Subject: Flatbed laser cutter for our rental fleet

Hello,

We rent machines to sign makers, display builders and school workshops. We need a flatbed CO2 laser cutting machine for whole sheets, with a field of 1300 x 2500 mm, and would take 150 a year. Our customers cut acrylic to 10 mm, plywood, foam to 40 mm, and mild steel to 1 mm that is seldom flat.

Operators change every week, and the air is full of dust. A machine moves by fork truck about twice a year, onto floors up to 20 mm out of level. With everything shut it must fit in 4.0 m length, 2.1 m width and 1.4 m height, and weigh less than 1200 kg. One person slides sheets on from the front, at a height between 750 and 950 mm. The bed carries 200 kg, evenly spread. Offcuts must come out without lifting the bed.

We want at least 300 mm/s on both long axes, and parts true to 0.3 mm over a metre. Our technician changes the laser source on site with hand tools.

Each site gives 230 V single phase at 10 A, of which the machine may draw 1500 W. Our chiller has 8 x 12 mm silicone hoses and an alarm contact on an M12 plug. Air comes at 7 bar in a 6 mm hose, and we need 4 bar at the nozzle. Two extraction elbows push onto 200 mm pipe. The machine stands in a guarded room whose door switch also ends in an M12 plug. The electrics must meet EN 60204-1.

The maker is a general machine builder with machining (work up to 2 m long), fabrication, sheet metal, plastics, printing and finishing. It has regular suppliers of castings, forgings, mouldings, extrusions, electronics and standard parts.

Regards,
Fleet purchasing

---

**What has to move**

The length limit settles the first question. A bed that travels under a fixed bridge needs twice the field, 2 x 2500 = 5000 mm, and I have 4000. So the sheet lies still and a gantry runs over it.

The second question is where the laser tube lives. Fixed to the frame, it sends its beam down a path that changes by 2500 + 1300 = 3800 mm over the field. An aiming error of 1 mrad then shifts the beam 3.8 mm. I allow for a beam 12 mm wide at the lens, and the way through the head is 16 mm, so only 2 mm is free on each side. If the tube rides on the gantry, only the 1300 mm across the bed varies, and the same error shifts the beam 1.3 mm. The tube rides.

It is a 130 W glass tube, 80 x 1650 mm, lying behind the beam. Two mirrors in the left end cap fold the ray forward and back along the beam, and a third on the carriage sends it down through a telescoping tube to the lens. The high-voltage supply rides below the tube, so the 40 kV lead never flexes. Water, air and power reach the gantry through a drag chain in the left housing.

**Straight rails on an unmilled frame**

The frame is welded from S235 tube: eight posts 100 x 100 x 5, top beams 100 x 200 x 5, lower rails and cross tubes 80 x 120 x 4, and two fork pockets 200 x 100 x 5. At 3340 mm it is too long for the maker's mills. Each Y rail therefore gets a seat of bright flat bar, 75 x 12 mm and 3060 long. It is levelled on 14 set screws, held by seven M5 screws and bedded in 3 mm of poured epoxy. The screw holes are 6.6 mm, so each screw floats 0.8 mm either way. Washer and head stand 1 + 2.75 = 3.75 mm high, under blocks that pass at 4.6 mm.

The gantry beam is an aluminium extrusion, 120 x 100 mm, with 10 mm lands above and below and 5 mm sides. At 1720 mm it does fit a mill, so its rail face is machined with a shoulder to push the X rail against. Its second moment of area is (120 x 100³ - 110 x 80³)/12 = 5.3 million mm⁴. With an estimated 5.7 kg of carriage and head at mid-span of 1626 mm it sinks about 0.014 mm, which is nothing beside 0.3 mm.

**Driving it**

I drive both sides of the gantry. The alternative is one motor and a cross shaft. A 12 mm shaft 1600 mm long, passing 260 N at a pulley radius of 11.5 mm, would let the far side lag by about 0.34 mm. A thick one would be stiff enough, but it would lie across the machine's open rear end with couplings and bearings of its own. Two motors leave that end clear.

Each long belt is an HTD 3M with steel cords, 25 mm wide, on a 24-tooth pulley: 72 mm a turn. Driven directly, a 200-step motor moves 0.36 mm a step, more than the whole tolerance. A 3:1 belt reducer makes that 0.12 mm, which microstepping divides further.

I estimate the gantry and all it carries at 90 kg. At 3 m/s² it reaches 333 mm/s in 18 mm and needs 270 N. The two drives are rated at 260 N each, and 260 N x 24 mm / 2π is 1.0 N m at 833 rpm, from a motor that holds 4.5 N m at rest. X needs 17 N for its 5.7 kg and has 110 N. Its motor is a 1.9 N m type with the same reduction. Two flanged 6201 bearings carry each pulley shaft. The idlers slide 5 mm each way, and a nut on a rod draws the belt tight.

The head has 50 mm of travel on a miniature rail, by a Tr8 x 2 screw. Its lead is shallow enough to hold the head without a brake. A capacitive nozzle follows steel that isn't flat, and an optical sensor reads opaque sheets of other materials.

**The bed, and what falls through it**

The sheet lies on 61 knife-edged blades at 45 mm pitch. That is 9150 blades a year, enough for an extrusion die; the beam is the only other profile with one. The blades drop into notched carriers, so a burnt one lifts out by hand. Balls on the front sill stand 1.5 mm above the blades, and one person can roll a sheet in.

Under 200 kg, an inner carrier takes about 180 N in each 660 mm span. Below its notches 30 x 3 mm remains, so the stress is about 40 MPa with the blades' own weight. The 60 x 80 x 4 bearers sink about 0.1 mm.

A sheet hopper with 45-degree sides leads offcuts into three drawers that pull out to the right. Ridges between the chutes roof the two 200 mm exhaust pipes. Fume enters under their eaves, 25 mm high on both sides. That opening is about 370 cm² for each pipe, against 300 cm² in the pipe itself, so the eaves don't throttle the fans.

**Making 150 a year**

At this number I want no moulds or press tools. Covers are 1.2 and 2 mm DC01, laser cut and folded, so their shapes are straight bends with open corners. The flat blanks go through a deburring machine before folding, because brushing the large ones by hand depends on the operator, and a missed burr cuts hands. Plates and brackets that set alignment are milled from 6061, and the head's round pieces are turned. Rails, blocks, belts, motors, drivers, controller, tube and mirrors are bought.

The frame is welded and coated first, then the rail seats are set. The hopper slides in from the front before the cabinet closes that end. The Y drives go onto the frame next. Foot, end plate and beam are dowelled together on a bench and lowered onto the rail blocks. Then come deck, X drive, carriage, optics, electrics and covers.

To change the tube, the technician opens the lid, takes off a hatch at each end, undoes two straps and the connections, and lifts it straight up.

**Against the email**

- Field 1300 x 2500 mm: met, with 10 mm more before the buffers.
- Thickness 40 mm: met. The raised nozzle is 55 mm above the blades; with the focus 6 mm below it, 49 mm fits.
- Size: met, about 3600 x 1895 x 1263 mm over screws, lock and beacon.
- Mass below 1200 kg: met by estimate, at 970 to 1075 kg. The fork pockets are 73 kg of that, with 3.3 m of steel tube at 22 kg/m. To be weighed.
- Loading height: met, 838 mm.
- 200 kg on the bed: met by the figures above.
- Offcuts: met, by the drawers.
- Floor 20 mm out: met. The M24 feet give about 35 mm up and 4 mm down.
- Fork truck: met, by two closed pockets across under both lower rails. The side housing keeps the truck off, so under bare rails the forks would have to be about 1.75 m long, and shorter ones could tip the machine. In the pockets 1.2 m is enough, as it reaches 1200 - 925 = 275 mm past the middle. The far rail then hangs a quarter of the weight, 2700 N, on 507 mm of each tube: 2700 x 507 / 102,000 = 13 MPa. The pockets stand 470 mm apart, between the extraction hoses and on either side of the estimated centre of mass. The truck must be rated for 1100 kg at 925 mm from the forks' heel.
- 300 mm/s: not shown yet. The drives are laid out for 333 mm/s on both axes, but steppers lose torque with speed. The motors' curves at 48 V must show enough at 833 rpm.
- 0.3 mm over a metre: to be tested. Belt stretch and the squaring of the gantry decide it.
- 10 mm acrylic, plywood, 40 mm foam and 1 mm steel: to be tested. At 40 mm below its focus the beam is 12 x 40 / 63.5 = 7.6 mm wide. The head has room for a 101.6 mm lens, which makes that 4.7 mm but must still be added to the parts.
- 1500 W at 230 V: to be tested. The laser, drive and logic supplies are rated at 650 + 480 + 150 = 1280 W. At a guessed 90% efficiency that makes 1280 / 0.9 = 1422 W at full load, where a drive supply of 600 W would bring it to 1556 W. That efficiency, and whether 480 W feeds all motors at once, must be measured.
- 4 bar at the nozzle: to be tested. The nozzle's hole is 1.5 mm wide. At 2.5 mm the need would probably be missed, as some 6 m of 6 mm hose and a fitting of 2.5 mm bore would take more than the 3 bar to spare. At 0.36 of that flow the losses fall to an eighth, but the focus can lie no deeper than 6 mm, so a shoulder in the head stops the nozzle there. The beam then enters the 1 mm long hole 12 x 7 / 63.5 = 1.3 mm wide. Shifted 1.3 mm at the lens, its edge lies (6 + 1.3) x 7 / 63.5 = 0.80 mm off centre, outside the hole's 0.75 mm. The shoulder must move to stop the focus at 5 mm, which gives 0.69 mm.
- Chiller, air and door switch: met, with fittings for the sizes given.
- Extraction: open. A 200 mm extraction hose can't leave under the lower rail, at 175 mm, so each machine needs a kit, whose parts aren't in the model yet. For each exhaust pipe it has a reducer and an elbow of 150 mm, 1 m of 150 mm hose, and a 200 mm pipe end that lies beside the machine and takes the site's elbow. That hose has 177 cm² against the pipe's 300, so the draught under the eaves is to be worked out from the site fan's curve, and tested.
- Source change with hand tools: met. The laser supply lies under the tube, though, and comes out only after it.
- EN 60204-1: to be tested. Stop button, key, lid and room door act on a safety relay, which drops two contactors in series and checks both before each reset. With one contactor a welded contact would go unseen, and the laser could stay live with the door open. The switches still form a single channel, and whether that is enough must be shown.

One weak spot stays open. The steppers have no encoders, so a lost step goes unseen until the next homing. Before release they need encoders, or the buyer's agreement to go without, which I don't have. 
The Y rails lie open between their end covers. With plain wipers on the blocks, renters would have to keep the rails wiped, and weekly operators in dusty air won't. These blocks therefore have metal scrapers and double seals. The two drives have 520 - 270 = 250 N to spare for the rotors' inertia, still to be worked out, and the seals' drag, which must be measured. The cabinet's fan and hatches have no dust filters so far. These must be added, and the cabinet's heat calculated with them in place.

design.py (build123d, millimetres) builds the pieces and their assembly, and ends with product, the parts list, where each made piece names the folder of its shop programs. Part 1 of 5:

FILE: design.py
"""Open flatbed CO2 laser cutter with a travelling tube, field 1300 x 2500.

x runs across the bed, y from the cabinet's front to the rear, z up from the floor. Pieces of the
gantry measure y from the nozzle's axis; pieces of the carriage and the head measure x from it too.
"""

import math

from build123d import *


X, Y, Z = Vector(1, 0, 0), Vector(0, 1, 0), Vector(0, 0, 1)
SIDES = (-1, 1)  # left, right
CUT = Mode.SUBTRACT

# Standard threads and screws
PITCH = {3: 0.5, 4: 0.7, 5: 0.8, 6: 1, 8: 1.25, 16: 2, 24: 3}
CLEAR = {3: 3.4, 4: 4.5, 5: 5.5, 6: 6.6, 8: 9}
STANDOFF_HOLE, CLINCH_HOLE, STUD_HOLE = {3: 4.2, 4: 7.1}, 5.4, 5  # self-clinching standoffs, M4 nuts and M5 studs
SINK = {3: 6.5, 4: 8, 5: 10, 6: 11}  # counterbores
CAP_HEAD = {3: (5.5, 2.5), 4: (7, 3), 5: (8.5, 4), 6: (10, 5), 8: (13, 6)}  # ISO 4762: head, key
BUTTON_HEAD = {3: (5.7, 1.65, 2), 4: (7.6, 2.2, 2.5), 5: (9.5, 2.75, 3), 6: (10.5, 3.3, 4)}  # ISO 7380: head, height, key
THIN, SHEET, PLATE, THICK = 1.2, 2, 3, 4  # gauges of covers, housings, brackets and tapped plates
EDGE_BREAK, OPENING = 0.3, 11  # on the cut edges of sheets that a hand meets, and in holes from this size

# Axes
FIELD_X, FIELD_Y, STROKE_Z = 1300, 2500, 50
FIELD_FRONT = 426
OVERRUN, Z_OVERRUN = 10, 4  # from the field's edge to the buffers
TRIP, Z_TRIP = 6, 2.5  # and to the middle of the limit switches
HEAD_X, HEAD_Y, HEAD_DROP = -38, 1800, 42

# Frame
HALF_WIDTH, FRAME_OUT, FRAME_IN = 925, 830, 730
FRAME_MID = (FRAME_OUT + FRAME_IN) / 2
POST, POST_WALL, BAY = 100, 5, 1080
FRAME_FRONT = 245
POST_Y = [FRAME_FRONT + POST / 2 + k * BAY for k in range(4)]
FRAME_REAR = POST_Y[-1] + POST / 2
POST_BOTTOM, BEAM_BOTTOM, FRAME_TOP = 120, 630, 830
LOW_W, LOW_Z, TUBE_WALL = 80, (175, 295), 4
LOW_RAIL_X = 782
FORK_Y, FORK_W, FORK_H, FORK_WALL = (1540, 2010), 200, 100, 5  # pockets between the two extraction hoses
VENT_X, VENT_Z, VENT_D = 708, 275, 14
BEARER_W, BEARER_Z = 60, (690, 770)
BED_MID = 1720
BEARER_Y = [BED_MID + k * 660 for k in range(-2, 3)]
DECK_BEARER_Y = [3135, 3555]
FOOT_X, FOOT_PAD, FOOT_TOP, FOOT_PLATE_T = 865, 110, 155, 20
GUSSET_T, FOOT_GUSSET, FOOT_GUSSET_Y, FRAME_GUSSET, FRAME_GUSSET_X = 8, (61, 100), 36, 130, 806
POST_BOLT_Z = (240, 520, 590)
SEAT_X, SEAT_Y, SEAT_T, GROUT_T = (745, 820), (250, 3310), 12, 3
SEAT_TOP = FRAME_TOP + GROUT_T + SEAT_T
SEAT_JACK_X, SEAT_SCREW_X, SEAT_STATIONS = (752, 812), 800, [sum(SEAT_Y) / 2 + k * 440 for k in range(-3, 4)]
SEAT_HOLE, SEAT_WASHER = CLEAR[6], (5.3, 15, 1)  # the M5 screws float 0.8 each way, under washers of ISO 7093
BALL_X, BALL_CUP = [150 * (k - 3.5) for k in range(8)], 24

# Bed
BLADES, BLADE_PITCH, BLADE_T, BLADE_H, BLADE_L, BED_TOP = 61, 45, 5, 38, 1450, 838
BLADE_Y = [BED_MID + (k - BLADES // 2) * BLADE_PITCH for k in range(BLADES)]
CARRIER_L, CARRIER_FOOT, CARRIER_HOLE = 2740, 38, 24
SIDE_CARRIER_X, MID_CARRIER_X = 700, 235
SIDE_TEETH_TOP, MID_TEETH_TOP, NOTCH_LEAD = 844, 824, (7, 8)
HOPPER_L, HOPPER_Z, HOPPER_FLOOR, HOPPER_EDGE = 1350, (360, BEARER_Z[0] - THIN), 360, FRAME_IN - 6  # of each half
HOPPER_SCREW_X, HOPPER_SCREW_PITCH = 700, 30
CHUTE_PITCH, CHUTE_W, CHUTE_LEDGE, EAVE_GAP = 1020, 420, 8, 25
SPIGOT_D, SPIGOT_WALL, SPIGOT_Z = 200, 2, (310, 400)
GUIDE_X, GUIDE_W, GUIDE_Z = (-378, 715), 452, 310
TRAY_X, TRAY_W, TRAY_Z, TRAY_WALL_X = (GUIDE_X[0] + THIN, 790), 444, (GUIDE_Z + THIN, 356), 376
HANDLE_PITCH, HANDLE_H, HANDLE_BAR, HANDLE_THREAD = 96, 32, 8, 10
REAR_DECK_Y = (3095, FRAME_REAR)

# Side housings
HOUSING_TOP, HOUSING_KNEE, HOUSING_BOTTOM, HOUSING_LIP = 950, 560, 470, 865
HOUSING_SCREW_Z, HOUSING_FLANGE, KEY_HOLE = 490, 40, 22
FRONT_COVER_Y, REAR_COVER_Y = (FRAME_FRONT + THICK, FRAME_FRONT + POST), (3360, FRAME_REAR)
COVER_IN = FRAME_IN - SHEET
FRONT_COVER_SCREW, REAR_COVER_SCREW = (712, 25), (802, 80)
HOUSING_END_SCREWS = [(895, 790), (850, 790)]
SERVICE_X, SERVICE_Y = -LOW_RAIL_X - LOW_W / 2, (POST_Y[2] + POST / 2 + 2, POST_Y[3] - POST / 2 - 2)
SERVICE_SCREW_Y, SERVICE_SCREW_Z, SERVICE_SCREW_X = (2530, 2995, 3460), 272, -802
INLET_Y, INLET_Z, INLET_W, INLET_H, INLET_DEPTH, INLET_TAIL = 3320, 415, 190, 130, 60, 26
INLET_PORTS = [INLET_Y + 42 * (k - 1.5) for k in range(4)]  # water in, water out, air, mains
INTERLOCK_PORTS = [(y, INLET_Z + 38) for y in INLET_PORTS[:2]]  # the chiller's alarm contact and the room's door switch
INLET_HOLES = [(y, INLET_Z) for y in INLET_PORTS] + INTERLOCK_PORTS
SERVICE_HATCH_AT, SERVICE_HATCH = (2696, 385), (160, 110)
FLOW_AT, VALVE_AT = (2820, 325), (2820, 430)
WATER_HOSE, BARB_D, BARB_BORE, AIR_HOSE = 12, 9, 6.5, 6  # silicone hose 8 x 12 on barbs, and push-in air tube

# Cabinet
CABINET_Z, CABINET_BROW, CABINET_FLAT = (175, 832), 778, 212
SLOPE = math.atan2(CABINET_Z[1] - CABINET_BROW, CABINET_FLAT)
DOOR_X, DOOR_Z, DOOR_DEPTH, DOOR_GAP = 770, (232, 725), 20, 3
PIVOT_X, PIVOT_Y, DOOR_SWING = 758, 10.5, 110
SILL, SILL_T, SILL_L, MULLION_W = 25, 6, 1600, 40
LOCK_X, LOCK_Z, LOCK_SIZE, LOCK_BARREL, LOCK_SCREWS = 45, 475, (30, 100), -25, (-43, 40)
HATCH_Y, HATCH_Z, HATCH, HATCH_DEPTH, FAN_PITCH = 123, 306, 150, 10, 105
PANEL_AT, PANEL_SIZE, PANEL_PITCH = (657, 92), (150, 104), (140, 94)  # x, and the way up the slope
STOP_AT, KEY_AT, RESET_AT, BUTTON_HOLE = (852, 125), (788, 165), (788, 75), 22.3
BACK_Y = FRAME_FRONT - THICK
BACK_SCREW_X, BACK_SCREW_Y = (-760, -380, 0, 380, 760), 228
BACK_GAP, BACK_FLANGE = 2, 12  # between the back panel and the shell's floor and sides; from the screws to the flanges' edges
DATA_Y, DATA_Z, DATA_TAIL = (70, 120), 620, 28  # USB and Ethernet sockets in the right side
WAY_X, WAY_Z = 880, 660  # cable ways from the cabinet into the housings

DUCT_L, DUCT_W, DUCT_H, DUCT_Z, DUCT_SLOT = 1440, 60, 60, (300, 660), 20
DUCT_SCREW_X = (-690, -230, 230, 690)
UNIT_Z = 480
UNITS = {  # width, height, depth, and the x of each
    "Drive supply": (124, 225, 41, [-340]),
    "Logic supply": (97, 159, 30, [-200]),
    "Y driver": (56, 151, 97, [-80, 0]),
    "X and Z driver": (36, 118, 76, [80, 140]),
    "Controller": (150, 190, 35, [280]),
    "Height controller": (76, 130, 40, [420]),
}
DIN_X, DIN_L, SECOND_CONTACTOR_X = -560, 310, -680
DIN_UNITS = {"Breaker": (36, 82, 70, -620), "Contactor": (56, 78, 86, -560), "Terminal row": (56, 50, 42, -500), "Fuse terminal": (8, 86, 78, -460), "Safety relay": (23, 100, 114, -430)}
BOARD_X, BOARD_SIZE, BOARD_PITCH, BOARD_CORNER, BOARD_T, BOARD_STANDOFF = 580, (100, 80), (90, 70), 3, 1.6, 10

# Profile rails: width, height, waist, hole pitch, screw, hole, counterbore and its depth
RAIL_20, RAIL_15 = (20, 17.5, 14.6, 60, 5, 6, 9.5, 8.5), (15, 10, 12.6, 40, 3, 3.5, 6, 4.5)
# Their blocks: height, gap, width, length, steel length, hole pitch along and across, thread depth
BLOCK_20, BLOCK_15 = (30, 4.6, 44, 77.5, 50.5, 36, 32, 6), (16, 4, 32, 42, 26.7, 20, 25, 4)
SEALED_20 = (*BLOCK_20[:3], 87.5, *BLOCK_20[4:])  # with double seals and metal scrapers, for the open Y rails
BLOCK_H, TABLE_T = BLOCK_20[0], 12

# Belt drives, all. Along a shaft, z = 0 is the bearing housing's face toward the long belt.
BELT_PITCH, BELT_LAND, BELT_BACK = 3, 0.38, 0.8  # HTD 3M
LONG_W, SHORT_W, PULLEY_TEETH, PULLEY_HUB = 25, 15, 24, 9
AXIS_H, HOUSING_T, SHAFT_D = 35, 34, 12
BEARING_D, BEARING_W, BEARING_FLANGE, BEARING_RIM = 32, 10, 1.5, 35  # F6201
SEAT_D, JOURNAL_D = BEARING_D - 0.02, SHAFT_D + 0.005  # N7 and k5, for bearings of clearance C3
LONG_PLANE = BEARING_FLANGE + PULLEY_HUB + 2 + LONG_W / 2
SHORT_HUB = -HOUSING_T - BEARING_FLANGE
SHORT_PLANE = SHORT_HUB - PULLEY_HUB - 2 - SHORT_W / 2
SET_SCREW_Z, SHAFT_FLAT, FLAT_W = 5, 0.5, 8
SHAFT_FLATS = (BEARING_FLANGE + SET_SCREW_Z, SHORT_HUB - SET_SCREW_Z)
REDUCER_BOSS, REDUCER_HOLES, PAD_W, MOTOR_TRAVEL = 36, 28, 30, 0.8
IDLER_BASE, IDLER_BOSS, IDLER_SLOT, IDLER_FOOT, IDLER_PULL, IDLER_TRAVEL = 48, 20, 37, 8, (17.5, -28), 5
JACK_W, JACK_LEG, JACK_T, JACK_HOLES, JACK_ROD, JACK_GRIP = 26, 30, 5, (14, 24), 55, 8
STOP_W, STOP_H, STOP_L, STOP_HOLES, BUFFER_H, BUFFER, BUFFER_STUD = 26, 47, 32, [(19, -7.5), (19, 7.5)], 36, (20, 15), 10
CLAMP_L, CLAMP_W, CLAMP_PITCH, CLAMP_T = 40, 44, 35, PLATE
SWITCH_SCREWS = (-13, -24)
# Steppers: flange, length, hole pitch, hole, pilot, shaft, shaft length, front cap, screw
NEMA_34, NEMA_23 = (86, 80, 69.6, 6.5, 73, 12, 37, 9, 5), (56.4, 76, 47.14, 5.1, 38.1, 8, 30, 5, 4)
Y_STAGE, X_STAGE = (24, 72, 110), (20, 60, 92)  # teeth of pinion, wheel and belt
Y_MOTOR_PLATE, X_MOTOR_PLATE = 12, 8
WASHER = {4: (4.3, 9, 0.8), 5: (5.3, 10, 1), 6: (6.4, 12, 1.6)}  # ISO 7089

# Y axis
Y_RAIL, Y_IDLER, Y_REDUCER, Y_HOUSING_X = (386, 3246), 336, 3400, 828
Y_BELT_X = Y_HOUSING_X + LONG_PLANE
Y_SWITCH_X, Y_STOP_X = 810, 768
Y_CHAIN = (72, 35, 75, 45)  # width, height, bend radius, pitch
Y_CHAIN_X, Y_CHAIN_FLOOR, Y_CHAIN_TRAY = -876, 633, (480, 1900)
TRAY_SCREW_Y, TRAY_SCREW_Z = (560, 980, 1400, 1820), 690

# Gantry
GANTRY_Y, GANTRY_TOP, GANTRY_BOTTOM = (-55, 455), 1183, 960
CAP_IN, CAP_OUT, CAP_KNEE, CAP_TOP_OUT = 735, 945, 1042, 905
HOOD_BOTTOM, HOOD_CREASE, HOOD_TUCK = 1000, 1075, 12
LID_FRONT, LID_TOP, LID_SEAM = 190, 1205, 1158
HOOD_SCREW_X, HOOD_SCREW_Y, CAP_SCREW_Y, CAP_SCREW_Z = 724, (-20, 150), (0, 200, 400), 980
LID_HINGE_X, LID_SWING, HINGE_HOLES = (-600, -200, 200, 600), 100, (15, 18)
LID_HANDLE_X, LID_HANDLE_Y = 620, 225
LID_SWITCH_Y, LEDGE_HALF, LEDGE_END = 211, 22, 262
TOP_HATCH, TOP_HATCH_PITCH, TOP_HATCH_LAP, TUBE_WAY = (164, 180), 154, 10, 100
TUBE_HATCH_Y, MIRROR_HATCH_Y, HOOD_HATCH_X = 333, 38, -630
BEACON_AT, BEACON_D, BEACON_H, BEACON_PITCH = (825, 200), 66, 80, 44
BEAM_Y, BEAM_Z, BEAM_HALF, BEAM_WALLS = (85, 205), (915, 1015), 860, (5, 10)
BEAM_BEVEL, BEAM_SKIM, BEAM_PLAY = 20, 1, 6.5  # slant of its ends, milling stock, room in the notches
DATUM_W, DATUM_H = 6, 3  # the shoulder that the X rail is pushed against
BEAM_MID = sum(BEAM_Y) / 2
FOOT_BOTTOM = SEAT_TOP + BLOCK_H
FOOT_TOP_Z = FOOT_BOTTOM + TABLE_T
GANTRY_FOOT_X, GANTRY_FOOT_HALF, Y_BLOCK_SPREAD, Y_CLAMP_SPREAD = (757, 880), 170, 120, 110
END_X, END_T, END_REAR = 813, 20, 400
END_SCREWS, BEAM_SCREWS = (-155, -85, 85, 155), (-46, -18, 18, 46)  # from the beam's middle
BEAM_DOWELS, BEAM_DOWEL = (-32, 32), (6, 50)
DECK_T, DECK_SCREW_Y, DECK_SCREW_X, DECK_SCREW_Z = 2.5, (-10, 65, 255, 385), (-600, -200, 200, 600), 943
DECK_TOP = GANTRY_BOTTOM + DECK_T
RISER_X, RISER_HALF, RISER_Y = -843, 17, (316, 408)  # where hoses and cables come up through the deck

# Beam path
RAY_Z, TUBE_Y, TUBE_X, TUBE_D = 1130, 320, (-785, 865), 80
BARB_X, BARB_Z = (-680, 640), 1182
NECK_D, NECK_L, ANODE_WALL, ANODE_GRIP = 42, 38, 6, 1.2
STAND_X, STAND_T, STAND_HALF, STAND_SCREW, LINER_T = (-380, 520), 15, 66, 57, 4
STAND_LOW, STAND_SHIFT, STAND_ROD, STAND_THREAD = DECK_TOP + 14, 4, 40, 12
MIRROR_BLOCK, MIRROR_FACE, MIRROR_HALF, MIRROR_BOLT, MIRROR_SCREWS = 40, 28, 24, 28, (22, 16)
MIRROR_D, MIRROR_T, MIRROR_RECESS = 25, 3, 0.3
RAY_X = -END_X - MIRROR_BOLT
POST_AT_Y = (MIRROR_BOLT, 230, TUBE_Y - MIRROR_BOLT)  # second mirror, combiner, first mirror
MIRROR_POST_D, POST_ROD, POST_THREAD, RAY_BORE, RAY_ENTRY = 25, 220, 16, 20, 18
POST_DOWEL, POST_DOWEL_AT, POST_TURN = (3, 10), 6, (90, 0, 0)
SUPPLY, SUPPLY_X, SUPPLY_PITCH = (350, 243, 97), 255, (370, 200)
SHIELD_EAVE, SHIELD_RIM, SHIELD_BACK, SHIELD_SCREW_PITCH = 45, 9, 28, 360
JUNCTION, JUNCTION_AT, JUNCTION_PITCH, SOCKET_PITCH, SOCKET_H = (116, 40, 28), (-630, 250), 130, 15, 5

# X axis and carriage
X_RAIL_Y, X_RAIL_L, X_IDLER, X_REDUCER, X_HOUSING_Y = 104, 1490, -772, 785, 167
X_BELT_Y, X_SWITCH_Y = X_HOUSING_Y - LONG_PLANE, 169
X_BLOCK_SPREAD, TABLE_HALF, TABLE_REAR = 39, 80, 158
VANE_HALF, VANE_REAR = 56, 175  # the table's tongue, which the limit switches see
TABLE_BOTTOM = BEAM_Z[1] + BLOCK_H
FRONT_Y, FRONT_Z, FRONT_HALF = (68, 80), (925, 1160), 72
TABLE_SCREW_X = (-42, -30, 30, 42)
X_CHAIN, X_CHAIN_Y, X_CHAIN_END = (28, 20, 45, 30), 191, 55
AMPLIFIER_AT, AMPLIFIER_PITCH = (-60, 1105), 52

# Z axis and head
NOZZLE_Z = 885
SLIDE_Z, SLIDE_H, SLIDE_FRONT = 1018, 32, 26
SLIDE_TOP, SLIDE_BACK = SLIDE_Z + SLIDE_H / 2, FRONT_Y[0] - BLOCK_15[0]
Z_MID, Z_RAIL_L, Z_BUFFER = SLIDE_Z - HEAD_DROP + STROKE_Z / 2, 98, (10, 15)
Z_SWITCH_X = (-32, -56)  # lower and upper
SCREW_AT, Z_MOTOR_Z, Z_MOTOR_PITCH, NUT_CIRCLE = (54, 39), (1062, 1074), 31, 16
Z_BRACKET_SCREWS, HEAD_CLAMP_SCREW = (-10, 10), 26
SENSOR_AT, SLEEVE_D, SLEEVE_L = (-85, 39), 36, 62
BODY_D, BARREL_D, TELESCOPE_D, LENS_D, LENS_T = 64, 40, 24, 20, 2.5
LENS_SEAT, FOCUS_STEP = 56.5, 38.1  # over the nozzle's tip: lenses of 63.5 and 101.6 focus 6 under it
FOCUS_TRAVEL, FOCUS_SCREW_Z, LENS_TUBE_D = 6, 83, 32  # the nozzle slides so far down
BODY_SPAN, BARREL_TOP, GAS_PORT = (28, 110), 187, 55  # over the nozzle's tip
GAS_FLAT_W, GAS_FLAT = 10, 0.5
GAS_FACE = BODY_D / 2 - GAS_FLAT
HEAD_BLOCK_SCREWS = [(-26, -26), (-28, 12), (12, -28)]


# ---------------------------------------------------------------- features

def at(point, up=Z, along=None):
    """The place whose z points up and whose x points along."""
    return Plane(origin=point, z_dir=up, x_dir=along).location


def block(xs, ys, zs, mode=Mode.ADD):
    """A box between limits."""
    with Locations((sum(xs) / 2, sum(ys) / 2, sum(zs) / 2)):
        Box(*(abs(b - a) for a, b in (xs, ys, zs)), mode=mode)


def around(half, middle=0):
    return middle - half, middle + half


def rods(points, way, d, length, mode=Mode.ADD):
    with Locations(*[at(p, way) for p in points]):
        Cylinder(d / 2, length, align=(Align.CENTER, Align.CENTER, Align.MIN), mode=mode)


def holes(points, way, d, depth):
    rods(points, way, d, depth, CUT)


def blind_threads(points, way, size, depth):
    """Tapped holes, drilled three pitches deeper than their thread."""
    holes(points, way, size, depth)
    holes(points, way, size - PITCH[size], depth + 3 * PITCH[size])


def sunk_holes(points, way, size, depth, sink=None):
    """Clearance holes with a counterbore for a cap screw."""
    holes(points, way, CLEAR[size], depth)
    holes(points, way, SINK[size], sink or size)


def bearing_seat(d, length):
    """A bore down from z = 0, with a lead-in at each end."""
    turned([(0, 0), (d + 0.6, 0), (d, -0.3), (d, 0.3 - length), (d + 0.6, -length), (0, -length)], CUT)


def hexagon(point, way, across, length, mode=Mode.ADD):
    with BuildSketch(Plane(origin=point, z_dir=way)) as section:
        RegularPolygon(across / 2, 6, major_radius=False)
    extrude(section.sketch, length, dir=way, mode=mode)


def outline(corners):
    """A closed sketch; a corner's third number is its radius."""
    turn = sum(a[0] * b[1] - b[0] * a[1] for a, b in zip(corners, [*corners[1:], corners[0]]))
    with BuildSketch() as sketch:
        Polygon(*[c[:2] for c in (corners if turn > 0 else corners[::-1])], align=None)
        for radius in {c[2] for c in corners if len(c) > 2 and c[2]}:
            fillet([sketch.vertices().sort_by_distance((*c[:2], 0))[0] for c in corners if c[2:] == (radius,)], radius)
    return sketch.sketch


def rounded(us, vs, radius=0):
    return [(us[0], vs[0], radius), (us[1], vs[0], radius), (us[1], vs[1], radius), (us[0], vs[1], radius)]


def both_ways(line):
    return [*line, *[(-x, *rest) for x, *rest in line[::-1]]]


def prism(axis, span, corners, mode=Mode.ADD):
    """An outline in (y, z), (x, z) or (x, y), extruded along "x", "y" or "z" over the span."""
    plane, way = {"x": (Plane.YZ, X), "y": (Plane.XZ, Y), "z": (Plane.XY, Z)}[axis]
    extrude(outline(corners).moved(Location(way * min(span)) * plane.location), abs(span[1] - span[0]), dir=way, mode=mode)


def inset(line, t):
    """An open line moved by t to its left."""
    normals = [(Vector(*b[:2]) - Vector(*a[:2])).normalized().cross(-Z) for a, b in zip(line, line[1:])]
    pairs = zip([normals[0], *normals], [*normals, normals[-1]])
    return [tuple(Vector(*p[:2]) + (m + n) * (t / (1 + m.dot(n))))[:2] for p, (m, n) in zip(line, pairs)]


def folded(axis, span, line, t):
    """Sheet of thickness t that lies to the left of the line, bent at an inner radius of t."""
    other = inset(line, t)
    turns = [(b[0] - a[0]) * (c[1] - b[1]) - (b[1] - a[1]) * (c[0] - b[0]) for a, b, c in zip(line, line[1:], line[2:])]
    radii = [(0, 0), *[(2 * t, t) if turn > 0 else (t, 2 * t) for turn in turns], (0, 0)]
    prism(axis, span, [(*p, r[0]) for p, r in zip(line, radii)] + [(*p, r[1]) for p, r in zip(other, radii)][::-1])


def pan(xs, ys, z, rims, t):
    """A sheet whose outer face lies at z, with rims at -x, +x, -y and +y that reach the given levels (None: no rim)."""
    up = next(r for r in rims if r is not None) > z
    for axis, ends, levels, across, others in (("y", xs, rims[:2], ys, rims[2:]), ("x", ys, rims[2:], xs, rims[:2])):
        line = [(ends[0], levels[0]), (ends[0], z), (ends[1], z), (ends[1], levels[1])]
        line = [p for p in line if p[1] is not None]
        span = [edge + way * 2.5 * t * (rim is not None) for edge, way, rim in zip(across, (1, -1), others)]  # corner reliefs
        if len(line) > 2:
            folded(axis, span, line if up else line[::-1], t)


def break_edges(sheet, t, seam_y=None):
    """Chamfers a sheet's outline and openings on both faces; screw holes and a thin butt seam stay square.
    A piece "as_cut" has not yet been through the deburring machine."""
    normals = {}
    for face in sheet.faces():
        for edge in face.edges():
            normals.setdefault(edge, []).append(face.normal_at(edge @ 0.5))
    rims = [edge for edge, sides in normals.items() if abs(sides[0].dot(sides[-1])) < 0.5 and round(edge.length, 3) != t]
    chamfer([edge for edge in rims if not (edge.is_closed and 2 * edge.radius < OPENING) and round(edge.center().Y, 3) != seam_y], EDGE_BREAK)


def box_tube(axis, span, us, vs, wall):
    prism(axis, span, rounded(us, vs, 2 * wall))
    prism(axis, span, rounded((us[0] + wall, us[1] - wall), (vs[0] + wall, vs[1] - wall), wall), CUT)


def turned(profile, mode=Mode.ADD):
    """A profile of (diameter, z), revolved about z."""
    revolve(outline([(p[0] / 2, *p[1:]) for p in profile]).moved(Plane.XZ.location), Axis.Z, mode=mode)


def grid(pitch_u, pitch_v, u=0, v=0):
    return [(u + a * pitch_u / 2, v + b * pitch_v / 2) for a in SIDES for b in SIDES]


def row(length, pitch, middle=0):
    """As many holes as a rail of this length has."""
    count = int((length - 14) // pitch) + 1
    return [middle + (k - (count - 1) / 2) * pitch for k in range(count)]


# ---------------------------------------------------------------- places that several pieces share

def pitch_radius(teeth):
    return teeth * BELT_PITCH / (2 * math.pi)


def centres(stage):
    """The distance between the shafts at which the stage's endless belt is taut."""
    r1, r2, distance = pitch_radius(stage[0]), pitch_radius(stage[1]), 100
    for _ in range(20):
        lean = math.asin((r2 - r1) / distance)
        distance = (stage[2] * BELT_PITCH - math.pi * (r1 + r2) - 2 * lean * (r2 - r1)) / (2 * math.cos(lean))
    return distance


def on_slope(x, up):
    """A place on the cabinet's sloping top."""
    return at((x, up * math.cos(SLOPE), CABINET_BROW + up * math.sin(SLOPE)), (0, -math.sin(SLOPE), math.cos(SLOPE)), X)


def spots(place, points):
    return [(place * Pos(*p)).position for p in points]


def y_stops(side):
    """Front and rear buffer: each block's face, with x pointing into the block."""
    front = FIELD_FRONT + BEAM_MID - GANTRY_FOOT_HALF - OVERRUN - BUFFER[1]
    rear = FIELD_FRONT + FIELD_Y + BEAM_MID + GANTRY_FOOT_HALF + OVERRUN + BUFFER[1]
    return [at((side * Y_STOP_X, front, SEAT_TOP), Z, -Y), at((side * Y_STOP_X, rear, SEAT_TOP), Z, Y)]


def y_jack(side):
    return at((side * (Y_HOUSING_X + IDLER_PULL[1]), Y_IDLER - IDLER_BASE - IDLER_TRAVEL, SEAT_TOP), Z, -Y)


def x_stops():
    reach = FIELD_X / 2 + TABLE_HALF + OVERRUN + BUFFER[1]
    return [at((s * reach, X_RAIL_Y, BEAM_Z[1]), Z, X * s) for s in SIDES]


def x_jack():
    return at((X_IDLER - IDLER_BASE - IDLER_TRAVEL, X_HOUSING_Y - IDLER_PULL[1], BEAM_Z[1]), Z, -X)


def y_switches(side):
    return [at((side * Y_SWITCH_X, FIELD_FRONT + FIELD_Y * (s > 0) + BEAM_MID + s * (GANTRY_FOOT_HALF + TRIP), SEAT_TOP), Z, Y * s) for s in SIDES]


def x_switches():
    return [at((s * (FIELD_X / 2 + VANE_HALF + TRIP), X_SWITCH_Y, BEAM_Z[1]), Z, X * s) for s in SIDES]


def z_switches():
    return [at((x, FRONT_Y[0], Z_MID + s * ((STROKE_Z + SLIDE_H) / 2 + Z_TRIP)), -Y, Z * s) for s, x in zip(SIDES, Z_SWITCH_X)]


def y_idler(side):
    return at((side * Y_HOUSING_X, Y_IDLER, SEAT_TOP + AXIS_H), X * side, Y * side)


def y_reducer(side):
    return at((side * Y_HOUSING_X, Y_REDUCER, SEAT_TOP + AXIS_H), X * side, Y)


def x_shaft(x):
    return at((x, X_HOUSING_Y, BEAM_Z[1] + AXIS_H), -Y, X)


def stop_holes(stops, jack):
    return [p for place in stops for p in spots(place, STOP_HOLES)] + spots(jack, [(x, 0) for x in JACK_HOLES])


def switch_holes(places):
    return [p for place in places for p in spots(place, [(x, 0, 0) for x in SWITCH_SCREWS])]


def idler_holes(place):
    return spots(place, [(s * IDLER_SLOT, -AXIS_H, -HOUSING_T / 2) for s in SIDES])


def reducer_holes(place, z):
    return [(p.X, p.Y, z) for p in spots(place, [(s * REDUCER_HOLES, 0, -HOUSING_T / 2) for s in SIDES])]


def stud_holes(name):
    """For the earth studs of the piece so named."""
    for piece, place, t in EARTH_STUDS.values():
        if piece == name:
            holes([place.position], place.z_axis.direction, STUD_HOLE, t)


def post_dowels(place, z=0):
    return spots(place, [(s * POST_DOWEL_AT, s * POST_DOWEL_AT, z) for s in SIDES])


def dowel_holes(points, way):
    """Reamed a little deeper than half a post's dowel, and drilled deeper still."""
    d, length = POST_DOWEL
    holes(points, way, d, length / 2 + 0.5)
    holes(points, way, d - 0.2, length / 2 + 1)


def unit_holes(name):
    width, height = UNITS[name][:2]
    return [(s * (width / 2 - 8), s * (height / 2 + 6)) for s in SIDES]


def on_back(x, z):
    return at((x, BACK_Y, z), -Y, X)


def chain_bend(chain, travel, offset):
    """How far a drag chain's bend lies from its fixed end, with the moving end so far past it."""
    return (travel / 2 + 3 * chain[3] - offset) / 2


HOPPERS = [at((0, BED_MID, 0), Z, X * s) for s in SIDES]
HOPPER_SCREWS = [(x, y) for middle in BEARER_Y for x, y in grid(2 * HOPPER_SCREW_X, HOPPER_SCREW_PITCH, 0, middle - BED_MID) if y > 0]
CARRIER_HOLE_X = [s * (x - CARRIER_HOLE) for s in SIDES for x in (SIDE_CARRIER_X, MID_CARRIER_X)]
Y_RAIL_HOLES = row(Y_RAIL[1] - Y_RAIL[0], RAIL_20[3], sum(Y_RAIL) / 2)
Y_CHAIN_END = FIELD_FRONT + FIELD_Y / 2 + BEAM_MID
Y_CHAIN_TOP = Y_CHAIN_FLOOR + 2 * Y_CHAIN[2] + Y_CHAIN[1]
X_CHAIN_TOP = BEAM_Z[1] + 2 * X_CHAIN[2] + X_CHAIN[1]
CHAIN_SCREWS, CHAIN_END_T = 10, 10  # to each side of an end link's middle; the moving end link's roof
CHAIN_BRACKET_SCREWS, Y_CHAIN_SCREW_X = (-14, 14), -902
Z_STOPS = [(0, FRONT_Y[0], Z_MID + s * ((STROKE_Z + BLOCK_15[3] + Z_BUFFER[0]) / 2 + Z_OVERRUN)) for s in SIDES]
INLET_SCREWS = grid(INLET_W - 50, INLET_H + 36, INLET_Y, INLET_Z)
SERVICE_HATCH_SCREWS = grid(SERVICE_HATCH[0] - 20, SERVICE_HATCH[1] - 20, *SERVICE_HATCH_AT)
SERVICE_UNIT_SCREWS = [(y + s * 18, z) for y, z in (FLOW_AT, VALVE_AT) for s in SIDES]
SUPPLY_Y = BEAM_Y[1] + 2 + SUPPLY[1] / 2
DECK_UNIT_SCREWS = grid(*SUPPLY_PITCH, SUPPLY_X, SUPPLY_Y) + [(x, JUNCTION_AT[1]) for x in around(JUNCTION_PITCH / 2, JUNCTION_AT[0])]
LID_SWITCHES = [at((s * (HOOD_SCREW_X - 1), LID_SWITCH_Y, GANTRY_TOP - THIN), Z, -Y) for s in SIDES]
# Over the first, second and third mirror and the anode; x points outward
TOP_HATCH_X = CAP_IN + TOP_HATCH[0] / 2
TOP_HATCHES = [at((x, y, GANTRY_TOP), Z, X * x) for x, y in ((-TOP_HATCH_X, TUBE_HATCH_Y), (-TOP_HATCH_X, MIRROR_HATCH_Y), (HOOD_HATCH_X, MIRROR_HATCH_Y), (TOP_HATCH_X, TUBE_HATCH_Y))]
TOP_HATCH_SCREWS = [(0, y) for y in around(TOP_HATCH_PITCH / 2)]
MIRROR_POSTS = [Pos(-END_X, y, GANTRY_BOTTOM) * Rot(0, 0, turn) for y, turn in zip(POST_AT_Y, POST_TURN)]
BLOCK_DOWELS = [(s * POST_DOWEL_AT - MIRROR_BOLT, -MIRROR_HALF, -s * POST_DOWEL_AT - MIRROR_BOLT) for s in SIDES]
STAND_RODS = [(x, y) for x in STAND_X for y in around(STAND_SCREW, TUBE_Y)]
SHIELD_Z = DECK_TOP + SUPPLY[2]
SHIELD_SCREWS = [(x, GANTRY_Y[1], SHIELD_Z + SHIELD_BACK - 10) for x in around(SHIELD_SCREW_PITCH / 2, SUPPLY_X)]
NUT_HOLES = [(SCREW_AT[0] + u, SCREW_AT[1] + v) for u, v in grid(NUT_CIRCLE / math.sqrt(2), NUT_CIRCLE / math.sqrt(2))]
MIRROR_SEAT = at((0, 0, 0), X + Z, X - Z)  # on a mirror block's slanted face
CAP_NUTS = [at((s * (CAP_OUT - THIN - DECK_T), y, CAP_SCREW_Z), -X * s) for s in SIDES for y in CAP_SCREW_Y]
HINGE_NUTS = [at((x + s * HINGE_HOLES[0], GANTRY_Y[1] - DECK_T, LID_SEAM - HINGE_HOLES[1]), -Y) for x in LID_HINGE_X for s in SIDES]
# Earth points: the piece, its stud's flush head, with the wire leaving along -x, and its gauge
EARTH_STUDS = {
    "back": ("Back panel", at((-440, FRAME_FRONT, 570), -Y, X), THICK),
    "shell": ("Cabinet shell", at((-420, 120, CABINET_Z[0]), Z, X), SHEET),
    "left door": ("Left door", at((-700, 12, DOOR_Z[1]), -Z, -X), THIN),
    "right door": ("Right door", at((700, 12, DOOR_Z[1]), -Z, X), THIN),
    "lid": ("Tube lid", at((-100, GANTRY_Y[1], GANTRY_TOP), -Y, X), THIN),
    "left cap": ("Left cap", at((-CAP_OUT, 320, 1018), X, Y), THIN),
    "right cap": ("Right cap", at((CAP_OUT, 320, 1018), -X, Y), THIN),
    "hood": ("Hood", at((-250, 165, GANTRY_TOP), -Z, -Y), THIN),
    "hatch": ("Anode hatch", at((780, 392, GANTRY_TOP + THIN), -Z, -X), THIN),
    "deck, feed": ("Gantry deck", at((-715, 300, GANTRY_BOTTOM), Z, X), DECK_T),
    "deck, supply": ("Gantry deck", at((-30, 366, GANTRY_BOTTOM), Z, -X), DECK_T),
    "deck, lid": ("Gantry deck", at((-100, GANTRY_Y[1], RAY_Z - 10), -Y, X), DECK_T),
    "deck, left cap": ("Gantry deck", at((-905, 320, GANTRY_BOTTOM), Z, Y), DECK_T),
    "deck, right cap": ("Gantry deck", at((905, 320, GANTRY_BOTTOM), Z, Y), DECK_T),
    "deck, hood": ("Gantry deck", at((-202, 268, GANTRY_BOTTOM), Z, X), DECK_T),
    "deck, hatch": ("Gantry deck", at((780, 430, GANTRY_BOTTOM), Z, -X), DECK_T),
}
FRAME_EARTH = at((-FRAME_OUT, 330, 790), -X, Z)


# ---------------------------------------------------------------- welded frame

def make_post(corner=False):
    """A corner post also takes the cabinet's or the housing end's bolts."""
    with BuildPart() as post:
        box_tube("z", (POST_BOTTOM, BEAM_BOTTOM), around(POST / 2), around(POST / 2), POST_WALL)
        holes([(POST / 2, 0, HOUSING_SCREW_Z)], -X, 5, POST if corner else POST_WALL)
        if corner:
            holes([(0, -POST / 2, z) for z in POST_BOLT_Z], Y, 5, POST_WALL)
    return post.part


def make_top_beam(side):
    inner, outer = side * FRAME_IN, side * FRAME_OUT
    with BuildPart() as beam:
        box_tube("y", (FRAME_FRONT, FRAME_REAR), around(POST / 2, side * FRAME_MID), (BEAM_BOTTOM, FRAME_TOP), POST_WALL)
        holes([(inner, y, REAR_COVER_SCREW[0]) for y in around(REAR_COVER_SCREW[1], sum(REAR_COVER_Y) / 2)], X * side, 5, POST_WALL)
        holes([(side * SEAT_SCREW_X, y, FRAME_TOP) for y in SEAT_STATIONS], -Z, 5, POST_WALL)
        if side < 0:
            holes([FRAME_EARTH.position, *[(outer, y, TRAY_SCREW_Z) for y in TRAY_SCREW_Y]], X, 5, POST_WALL)
            holes([(SERVICE_SCREW_X, y, BEAM_BOTTOM) for y in SERVICE_SCREW_Y], Z, 4, POST_WALL)
    return beam.part


def make_lower_rail(service=False):
    with BuildPart() as rail:
        box_tube("y", around((BAY - POST) / 2), around(LOW_W / 2), LOW_Z, TUBE_WALL)
        if service:
            holes([(-LOW_W / 2, y - sum(SERVICE_Y) / 2, SERVICE_SCREW_Z) for y in SERVICE_SCREW_Y], X, 4, TUBE_WALL)
    return rail.part


def make_cross_tube():
    with BuildPart() as tube:
        box_tube("x", around(FRAME_IN), around(LOW_W / 2), LOW_Z, TUBE_WALL)
        holes([(x, -LOW_W / 2, VENT_Z) for x in around(VENT_X)], Y, VENT_D, TUBE_WALL)
    return tube.part


def make_fork_pocket():
    """Closed, so that forks which end short of the far rail can't tip the machine."""
    with BuildPart() as pocket:
        box_tube("x", around(LOW_RAIL_X + LOW_W / 2), around(FORK_W / 2), (LOW_Z[0] - FORK_H, LOW_Z[0]), FORK_WALL)
    return pocket.part


def make_bearer():
    with BuildPart() as bearer:
        box_tube("x", around(FRAME_IN), around(BEARER_W / 2), BEARER_Z, TUBE_WALL)
        holes([(x, 0, BEARER_Z[1]) for x in CARRIER_HOLE_X], -Z, 4, TUBE_WALL)
        holes([(*p, BEARER_Z[0]) for p in grid(2 * HOPPER_SCREW_X, HOPPER_SCREW_PITCH)], Z, 4, TUBE_WALL)
    return bearer.part


def make_feed_sill():
    """The front cross tube, with the seats of the feed balls."""
    with BuildPart() as sill:
        box_tube("x", around(FRAME_IN), around(POST / 2), (FRAME_TOP - POST, FRAME_TOP), POST_WALL)
        holes([(x, 0, FRAME_TOP) for x in BALL_X], -Z, BALL_CUP + 0.1, POST_WALL)
        middle = sum(FRONT_COVER_Y) / 2 - POST_Y[0]
        holes([(*p, FRAME_TOP) for p in grid(2 * FRONT_COVER_SCREW[0], 2 * FRONT_COVER_SCREW[1], 0, middle)], -Z, 5, POST_WALL)
    return sill.part


def make_rail_seat(side):
    """Bright drawn flat bar under a size 20 profile rail, its switches, buffers and idler.
    The left rail is set to a straightedge; the right one is screwed down as the gantry runs along it."""
    # No mill takes the welded frame: both seats are levelled to one plane on set screws, and bedded in epoxy
    with BuildPart() as seat:
        block([side * x for x in SEAT_X], SEAT_Y, (SEAT_TOP - SEAT_T, SEAT_TOP))
        holes([(side * FRAME_MID, y, SEAT_TOP) for y in Y_RAIL_HOLES] + stop_holes(y_stops(side), y_jack(side)), -Z, 5, SEAT_T)
        holes([(side * x, y, SEAT_TOP) for x in SEAT_JACK_X for y in SEAT_STATIONS] + idler_holes(y_idler(side)), -Z, 6, SEAT_T)
        holes(switch_holes(y_switches(side)), -Z, 3, SEAT_T)
        holes([(side * SEAT_SCREW_X, y, SEAT_TOP) for y in SEAT_STATIONS], -Z, SEAT_HOLE, SEAT_T)
    return seat.part


def make_grout():
    """y is measured from the seat's middle."""
    ys = [y - sum(SEAT_Y) / 2 for y in SEAT_STATIONS]
    with BuildPart() as grout:
        block(SEAT_X, around((SEAT_Y[1] - SEAT_Y[0]) / 2), (FRAME_TOP, FRAME_TOP + GROUT_T))
        holes([(x, y, FRAME_TOP) for x in (*SEAT_JACK_X, SEAT_SCREW_X) for y in ys], Z, CLEAR[6], GROUT_T)
    return grout.part


def make_reducer_pad():
    with BuildPart() as pad:
        block(around(PAD_W / 2), around(REDUCER_BOSS + 2), (FRAME_TOP, SEAT_TOP))
        holes([(0, y, SEAT_TOP) for y in around(REDUCER_HOLES)], -Z, 8, SEAT_TOP - FRAME_TOP)
    return pad.part


def make_foot_plate():
    with BuildPart() as plate:
        prism("z", (POST_BOTTOM - FOOT_PLATE_T, POST_BOTTOM), rounded((-POST / 2 - 5, POST / 2 + FOOT_GUSSET[0] + 4), around(POST / 2 + 2), 8))
        holes([(FOOT_X - FRAME_MID, 0, POST_BOTTOM)], -Z, 24, FOOT_PLATE_T)
    return plate.part


def make_gusset(length, height):
    with BuildPart() as gusset:
        prism("z", around(GUSSET_T / 2), [(6, 0), (length, 0), (length, 8), (8, height), (0, height), (0, 6)])
    return gusset.part


def make_foot():
    with BuildPart() as foot:
        turned([(0, 0), (FOOT_PAD, 0, 2), (FOOT_PAD, 17, 5), (48, 26), (34, 34), (24, 36), (24, FOOT_TOP - 2), (20, FOOT_TOP), (0, FOOT_TOP)])
        hexagon((0, 0, 54), Z, 36, 20)
    return foot.part


def make_nut(size, across, height):
    with BuildPart() as nut:
        hexagon((0, 0, 0), Z, across, height)
        turned([(size, 0), (across, 0), (1.2 * across, 0.06 * across), (1.2 * across, height - 0.06 * across), (across, height), (size, height)], Mode.INTERSECT)
    return nut.part


def make_feed_ball():
    with BuildPart() as unit:
        turned([(0, -12), (BALL_CUP - 2, -12), (BALL_CUP, -11), (BALL_CUP, 0), (31, 0), (31, 2), (15, 4.4), (0, 4.4)])
        with Locations((0, 0, 2)):
            Sphere(7.5)
    return unit.part


# ---------------------------------------------------------------- bed

BLADE_SECTION = [(-BLADE_T / 2, 0), (BLADE_T / 2, 0), (BLADE_T / 2, BLADE_H - 8), (0.7, BLADE_H), (-0.7, BLADE_H), (-BLADE_T / 2, BLADE_H - 8)]


def make_blade():
    with BuildPart() as blade:
        prism("x", around(BLADE_L / 2), BLADE_SECTION)
    return blade.part


def make_carrier(top, as_cut=False):
    """An angle whose upright is notched for the blades; each notch has a lead-in."""
    floor, half, (flare, lead) = BED_TOP - BLADE_H, BLADE_T / 2 + 0.25, NOTCH_LEAD
    flanks = both_ways([(half + 2 * flare, top + lead), (half, top - lead), (half, floor)])
    with BuildPart() as notch:
        if not as_cut:
            for span in ((-PLATE - 1, EDGE_BREAK - PLATE), (-EDGE_BREAK, 1)):
                prism("x", span, inset(flanks, EDGE_BREAK))
            chamfer(notch.edges().filter_by_position(Axis.X, -PLATE, 0), EDGE_BREAK)
        prism("x", (-PLATE, 0), flanks)
    with BuildPart() as carrier:
        folded("y", around(CARRIER_L / 2), [(-CARRIER_FOOT, BEARER_Z[1]), (0, BEARER_Z[1]), (0, top)], PLATE)
        if not as_cut:
            break_edges(carrier, PLATE)
        with Locations(*[(0, y - BED_MID) for y in BLADE_Y]):
            add(notch.part, mode=CUT)
        holes([(-CARRIER_HOLE, y - BED_MID, BEARER_Z[1]) for y in BEARER_Y], Z, CLEAR[5], PLATE)
    return carrier.part


HOPPER_KNEE = HOPPER_FLOOR + HOPPER_Z[1] - HOPPER_Z[0]  # the sides slope at 45 degrees
HOPPER_LINE = [(-HOPPER_EDGE, HOPPER_Z[1]), (-HOPPER_KNEE, HOPPER_Z[1]), (-HOPPER_FLOOR, HOPPER_Z[0]),
               (HOPPER_FLOOR, HOPPER_Z[0]), (HOPPER_KNEE, HOPPER_Z[1]), (HOPPER_EDGE, HOPPER_Z[1])]


def hopper_half_width(z):
    return HOPPER_FLOOR + z - HOPPER_Z[0] - THIN * math.sqrt(2)


def hopper_slope(low, high, corner=0):
    """A sheet from side to side of the hopper, whose underside rises from one (y, z) to another."""
    rise = Vector(0, *high) - Vector(0, *low)
    plane = Plane(origin=(0, *low), x_dir=X * rise.Y, z_dir=(X * rise.Y).cross(rise))
    edge = [(hopper_half_width(low[1]), 0, corner), (hopper_half_width(high[1]), rise.length)]
    extrude(outline(both_ways(edge)).moved(plane.location), THIN, dir=plane.z_dir)


def make_hopper(as_cut=False):
    """One half, from the bed's middle; it hangs under the bearers. Its floor is open wherever no ridge roofs it."""
    with BuildPart() as hopper:
        folded("y", (0, HOPPER_L), HOPPER_LINE, THIN)
        for y in (0, CHUTE_PITCH):
            prism("z", around(THIN, HOPPER_Z[0]), rounded(around(HOPPER_FLOOR - CHUTE_LEDGE), around(CHUTE_W / 2, y), 5), CUT)
        holes([(0, CHUTE_PITCH / 2, HOPPER_Z[0])], Z, SPIGOT_D + 0.1, THIN)
        holes([(*p, HOPPER_Z[1]) for p in HOPPER_SCREWS], Z, CLEAR[5], THIN)
        if not as_cut:
            break_edges(hopper, THIN, seam_y=0)
    return hopper.part


def make_hopper_end():
    with BuildPart() as end:
        hopper_slope((CHUTE_PITCH + CHUTE_W / 2 + THIN, HOPPER_Z[0] + THIN), (HOPPER_L - BEARER_W + 10, HOPPER_Z[1]), 3)
    return end.part


def make_hopper_ridge():
    """A roof over a spigot. Offcuts slide down it into the trays, and the fume is drawn in under its eaves."""
    peak, eave, crown = HOPPER_Z[1] - 1, HOPPER_Z[0] + THIN + EAVE_GAP, 4
    out = THIN / math.sqrt(2)
    with BuildPart() as ridge:
        folded("x", around(hopper_half_width(peak - crown)), [(crown + out, peak - crown + out), (0, peak + 2 * out), (-crown - out, peak - crown + out)], THIN)
        for s in SIDES:
            hopper_slope((s * (peak - eave), eave), (s * crown, peak - crown))
    return ridge.part


def make_spigot():
    """Stands above the hopper's floor, and takes the kit's reducer from 200 to 150 mm, whose hose leaves under the left lower rail."""
    low, top = SPIGOT_Z
    with BuildPart() as spigot:
        rods([(0, 0, low)], Z, SPIGOT_D, top - low)
        holes([(0, 0, low)], Z, SPIGOT_D - 2 * SPIGOT_WALL, top - low)
    return spigot.part


def make_tray_guide(as_cut=False):
    """A channel under a chute, open to the right; its back is the tray's stop."""
    with BuildPart() as guide:
        pan(GUIDE_X, around(GUIDE_W / 2), GUIDE_Z, (HOPPER_Z[0] + 15, None, HOPPER_Z[0], HOPPER_Z[0]), THIN)
        if not as_cut:
            break_edges(guide, THIN)
    return guide.part


def make_debris_tray(as_cut=False):
    """A drawer that reaches to the frame's right side."""
    with BuildPart() as tray:
        pan(TRAY_X, around(TRAY_W / 2), TRAY_Z[0], [TRAY_Z[1]] * 4, THIN)
        holes([(TRAY_X[1], y, sum(TRAY_Z) / 2) for y in around(HANDLE_PITCH / 2)], -X, CLEAR[4], THIN)
        if not as_cut:
            break_edges(tray, THIN)
    return tray.part


def make_tray_wall():
    """Stands across a tray beside the chute, and keeps false air out."""
    with BuildPart() as wall:
        prism("x", around(THIN / 2, TRAY_WALL_X), rounded(around(TRAY_W / 2 - THIN), (TRAY_Z[0] + THIN, TRAY_Z[1]), 2))
    return wall.part


def make_handle():
    outer, inner = HANDLE_PITCH / 2 + HANDLE_BAR / 2, HANDLE_PITCH / 2 - HANDLE_BAR / 2
    with BuildPart() as handle:
        prism("y", around(HANDLE_BAR / 2 + 2), both_ways([(outer, 0), (outer, HANDLE_H, 14)]))
        prism("y", around(HANDLE_BAR), both_ways([(inner, 0), (inner, HANDLE_H - HANDLE_BAR, 6)]), CUT)
        holes([(x, 0, 0) for x in around(HANDLE_PITCH / 2)], Z, 4, HANDLE_THREAD)
    return handle.part

def make_rear_deck(as_cut=False):
    with BuildPart() as deck:
        folded("x", around(COVER_IN - 2), [(REAR_DECK_Y[0], FRAME_TOP), (REAR_DECK_Y[0], BEARER_Z[1]), (REAR_DECK_Y[1], BEARER_Z[1]), (REAR_DECK_Y[1], FRAME_TOP)], SHEET)
        holes([(x, y, BEARER_Z[1]) for x in CARRIER_HOLE_X for y in DECK_BEARER_Y], Z, CLEAR[5], SHEET)
        if not as_cut:
            break_edges(deck, SHEET)
    return deck.part


# ---------------------------------------------------------------- side housings and service bay

HOUSING_LINE = [(FRAME_OUT, HOUSING_BOTTOM + HOUSING_FLANGE), (FRAME_OUT, HOUSING_BOTTOM), (HALF_WIDTH, HOUSING_KNEE),
                (HALF_WIDTH, HOUSING_TOP), (HOUSING_LIP, HOUSING_TOP), (HOUSING_LIP, HOUSING_TOP - 12)]
FRAME_CENTRE = (FRAME_FRONT + FRAME_REAR) / 2


def make_side_housing(half, as_cut=False):
    """Its flange turns up inside; a hole in the chamfer lets the key reach each screw."""
    # Two mirrored lengths, butt welded and ground flush
    ys = [half * (y - FRAME_CENTRE) for y in POST_Y[2:]]
    up = Vector(HALF_WIDTH - FRAME_OUT, 0, HOUSING_KNEE - HOUSING_BOTTOM).normalized()
    reach = (HOUSING_SCREW_Z - HOUSING_BOTTOM) / up.Z - SHEET / 2
    with BuildPart() as housing:
        folded("y", (0, half * (FRAME_REAR - FRAME_CENTRE)), HOUSING_LINE, SHEET)
        holes([(FRAME_OUT, y, HOUSING_SCREW_Z) for y in ys], X, CLEAR[6], SHEET)
        holes([Vector(FRAME_OUT, y, HOUSING_BOTTOM) + up * reach for y in ys], up.cross(Y), KEY_HOLE, SHEET)
        if not as_cut:
            break_edges(housing, SHEET)
    return housing.part


def make_housing_front():
    """Welded into the housing; closes the front cover, and is screwed to the cabinet's back."""
    wall, top, low, lip = HALF_WIDTH - SHEET, HOUSING_TOP - SHEET, HOUSING_END_SCREWS[0][1] - 20, HOUSING_LIP + 2.5 * SHEET
    with BuildPart() as end:
        prism("y", around(THICK / 2), [(COVER_IN, FRAME_TOP + 1), (FRAME_OUT + 1, FRAME_TOP + 1), (FRAME_OUT + 1, low), (wall, low), (wall, top, 3),
                                       (lip, top), (lip, top - 11), (HOUSING_LIP, top - 11), (HOUSING_LIP, HOUSING_TOP), (COVER_IN, HOUSING_TOP, 3)])
        holes([(x, -THICK, z) for x, z in HOUSING_END_SCREWS], Y, 4, 2 * THICK)
    return end.part


def make_housing_rear(as_cut=False):
    with BuildPart() as end:
        prism("y", around(PLATE / 2), [(COVER_IN, HOUSING_BOTTOM), *HOUSING_LINE[1:3], (HALF_WIDTH, HOUSING_TOP, 3), (COVER_IN, HOUSING_TOP, 3)])
        holes([(FRAME_MID, -PLATE, z) for z in POST_BOLT_Z[1:]], Y, CLEAR[6], 2 * PLATE)
        if not as_cut:
            break_edges(end, PLATE)
    return end.part


def make_front_cover():
    with BuildPart() as cover:
        folded("y", around((FRONT_COVER_Y[1] - FRONT_COVER_Y[0]) / 2),
               [(HOUSING_LIP - 0.5, HOUSING_TOP), (COVER_IN, HOUSING_TOP), (COVER_IN, FRAME_TOP + SHEET), (FRONT_COVER_SCREW[0] - 10, FRAME_TOP + SHEET)], SHEET)
        holes([(FRONT_COVER_SCREW[0], y, FRAME_TOP) for y in around(FRONT_COVER_SCREW[1])], Z, CLEAR[5], SHEET)
    return cover.part


def make_rear_cover():
    with BuildPart() as cover:
        folded("y", around((REAR_COVER_Y[1] - REAR_COVER_Y[0]) / 2), [(HOUSING_LIP - 0.5, HOUSING_TOP), (COVER_IN, HOUSING_TOP), (COVER_IN, REAR_COVER_SCREW[0] - 15)], SHEET)
        holes([(COVER_IN, y, REAR_COVER_SCREW[0]) for y in around(REAR_COVER_SCREW[1])], X, CLEAR[5], SHEET)
    return cover.part


def make_service_panel(as_cut=False):
    face = SERVICE_X - SHEET
    with BuildPart() as panel:
        folded("y", SERVICE_Y, [(SERVICE_SCREW_X + 14, BEAM_BOTTOM), (face, BEAM_BOTTOM), (face, SERVICE_SCREW_Z - 17)], SHEET)
        prism("x", (face, SERVICE_X), rounded(around(INLET_W / 2, INLET_Y), around(INLET_H / 2, INLET_Z), 8), CUT)
        prism("x", (face, SERVICE_X), rounded(*[around(size / 2 - lap, v) for size, lap, v in zip(SERVICE_HATCH, (20, 8), SERVICE_HATCH_AT)], 5), CUT)
        holes([(face, y, SERVICE_SCREW_Z) for y in SERVICE_SCREW_Y], X, CLEAR[5], SHEET)
        holes([(SERVICE_SCREW_X, y, BEAM_BOTTOM) for y in SERVICE_SCREW_Y], -Z, CLEAR[5], SHEET)
        holes([(face, *p) for p in INLET_SCREWS + SERVICE_UNIT_SCREWS], X, CLEAR[4], SHEET)
        holes([(face, *p) for p in SERVICE_HATCH_SCREWS], X, CLINCH_HOLE, SHEET)
        if not as_cut:
            break_edges(panel, SHEET)
    return panel.part


def make_service_hatch():
    with BuildPart() as hatch:
        prism("x", (SERVICE_X - 2 * SHEET, SERVICE_X - SHEET), rounded(*[around(size / 2, v) for size, v in zip(SERVICE_HATCH, SERVICE_HATCH_AT)], 6))
        holes([(SERVICE_X - SHEET, *p) for p in SERVICE_HATCH_SCREWS], -X, CLEAR[4], SHEET)
    return hatch.part


def make_inlet_plate():
    """A recess behind the service panel's opening, with the water, air and mains inlets and the interlock sockets."""
    (low, high), back = around(INLET_H / 2 + THICK, INLET_Z), SERVICE_X + INLET_DEPTH + THICK
    with BuildPart() as plate:
        folded("y", around(INLET_W / 2 + 10, INLET_Y), [(SERVICE_X + THICK, low - 26), (SERVICE_X + THICK, low), (back, low), (back, high), (SERVICE_X + THICK, high), (SERVICE_X + THICK, high + 26)], THICK)
        holes([(SERVICE_X, *p) for p in INLET_SCREWS], X, 4, THICK)
        holes([(back, *p) for p in INLET_HOLES], -X, 16.5, THICK)
    return plate.part


def make_bulkhead(tail, bore):
    """With a barb or a clamp nut on each side of the wall."""
    with BuildPart() as bulkhead:
        turned([(bore, -INLET_TAIL), (tail, -INLET_TAIL), (tail, -12), (16, -12), (16, 5), (tail, 5), (tail, 20), (bore, 20)])
        hexagon((0, 0, 0), Z, 21, 5)
        holes([(0, 0, 0)], Z, bore, 5)
    return bulkhead.part


def make_mains_inlet():
    with BuildPart() as inlet:
        turned([(0, -INLET_TAIL), (13, -INLET_TAIL), (13, -12), (16, -12), (16, 0), (25, 0), (25, 3), (20, 3), (20, 18), (15, 18), (15, 5), (0, 5)])
        with PolarLocations(4, 3):
            Cylinder(1, 15, align=(Align.CENTER, Align.CENTER, Align.MIN))
        block((6, 8), around(1), (5, 18))  # key
    return inlet.part


def make_interlock_socket():
    """An M12 panel socket of IEC 61076-2-101."""
    with BuildPart() as socket:
        turned([(0, -INLET_TAIL), (10, -INLET_TAIL), (10, -12), (16, -12), (16, 13), (12, 13), (12, 4), (8, 4), (8, 12), (0, 12)])
        hexagon((0, 0, 0), Z, 20, 4)
        holes([(*p, 12) for p in grid(3.5, 3.5)], -Z, 1, 6)
    return socket.part


def make_earth_lug():
    with BuildPart() as lug:
        prism("z", (0, 0.8), rounded((-12, 5), around(4.5), 4))
        rods([(-9, 0, 2.8)], -X, 5.6, 9)
        holes([(0, 0, 0)], Z, 5.3, 1)
    return lug.part


def make_inline_unit(height, tail, bore):
    """A flow switch or valve: a body with a barb or a push-in port at each end, two tapped holes, and its coil or contact on top."""
    with BuildPart() as unit:
        block(around(26), around(15), (0, 34))
        rods([(-42, 0, 20)], X, tail, 84)
        rods([(0, 15, 18)], Y, 24, height)
        holes([(-42, 0, 20)], X, bore, 84)
        holes([(s * 18, 0, 0) for s in SIDES], Z, 4, 9)
    return unit.part


# ---------------------------------------------------------------- cabinet

SHELL_LINE = [(FRAME_FRONT, CABINET_Z[1]), (CABINET_FLAT, CABINET_Z[1]), (0, CABINET_BROW), (0, CABINET_Z[0]), (FRAME_FRONT, CABINET_Z[0])]
SIDE_LINE = [(FRAME_OUT, CABINET_Z[0]), (FRAME_OUT, HOUSING_BOTTOM), (HALF_WIDTH, HOUSING_KNEE), (HALF_WIDTH, CABINET_Z[1])]
DOOR_OPENING = (DOOR_Z[0] - DOOR_GAP, DOOR_Z[1] + DOOR_GAP + 0.4)  # with end play between the washers
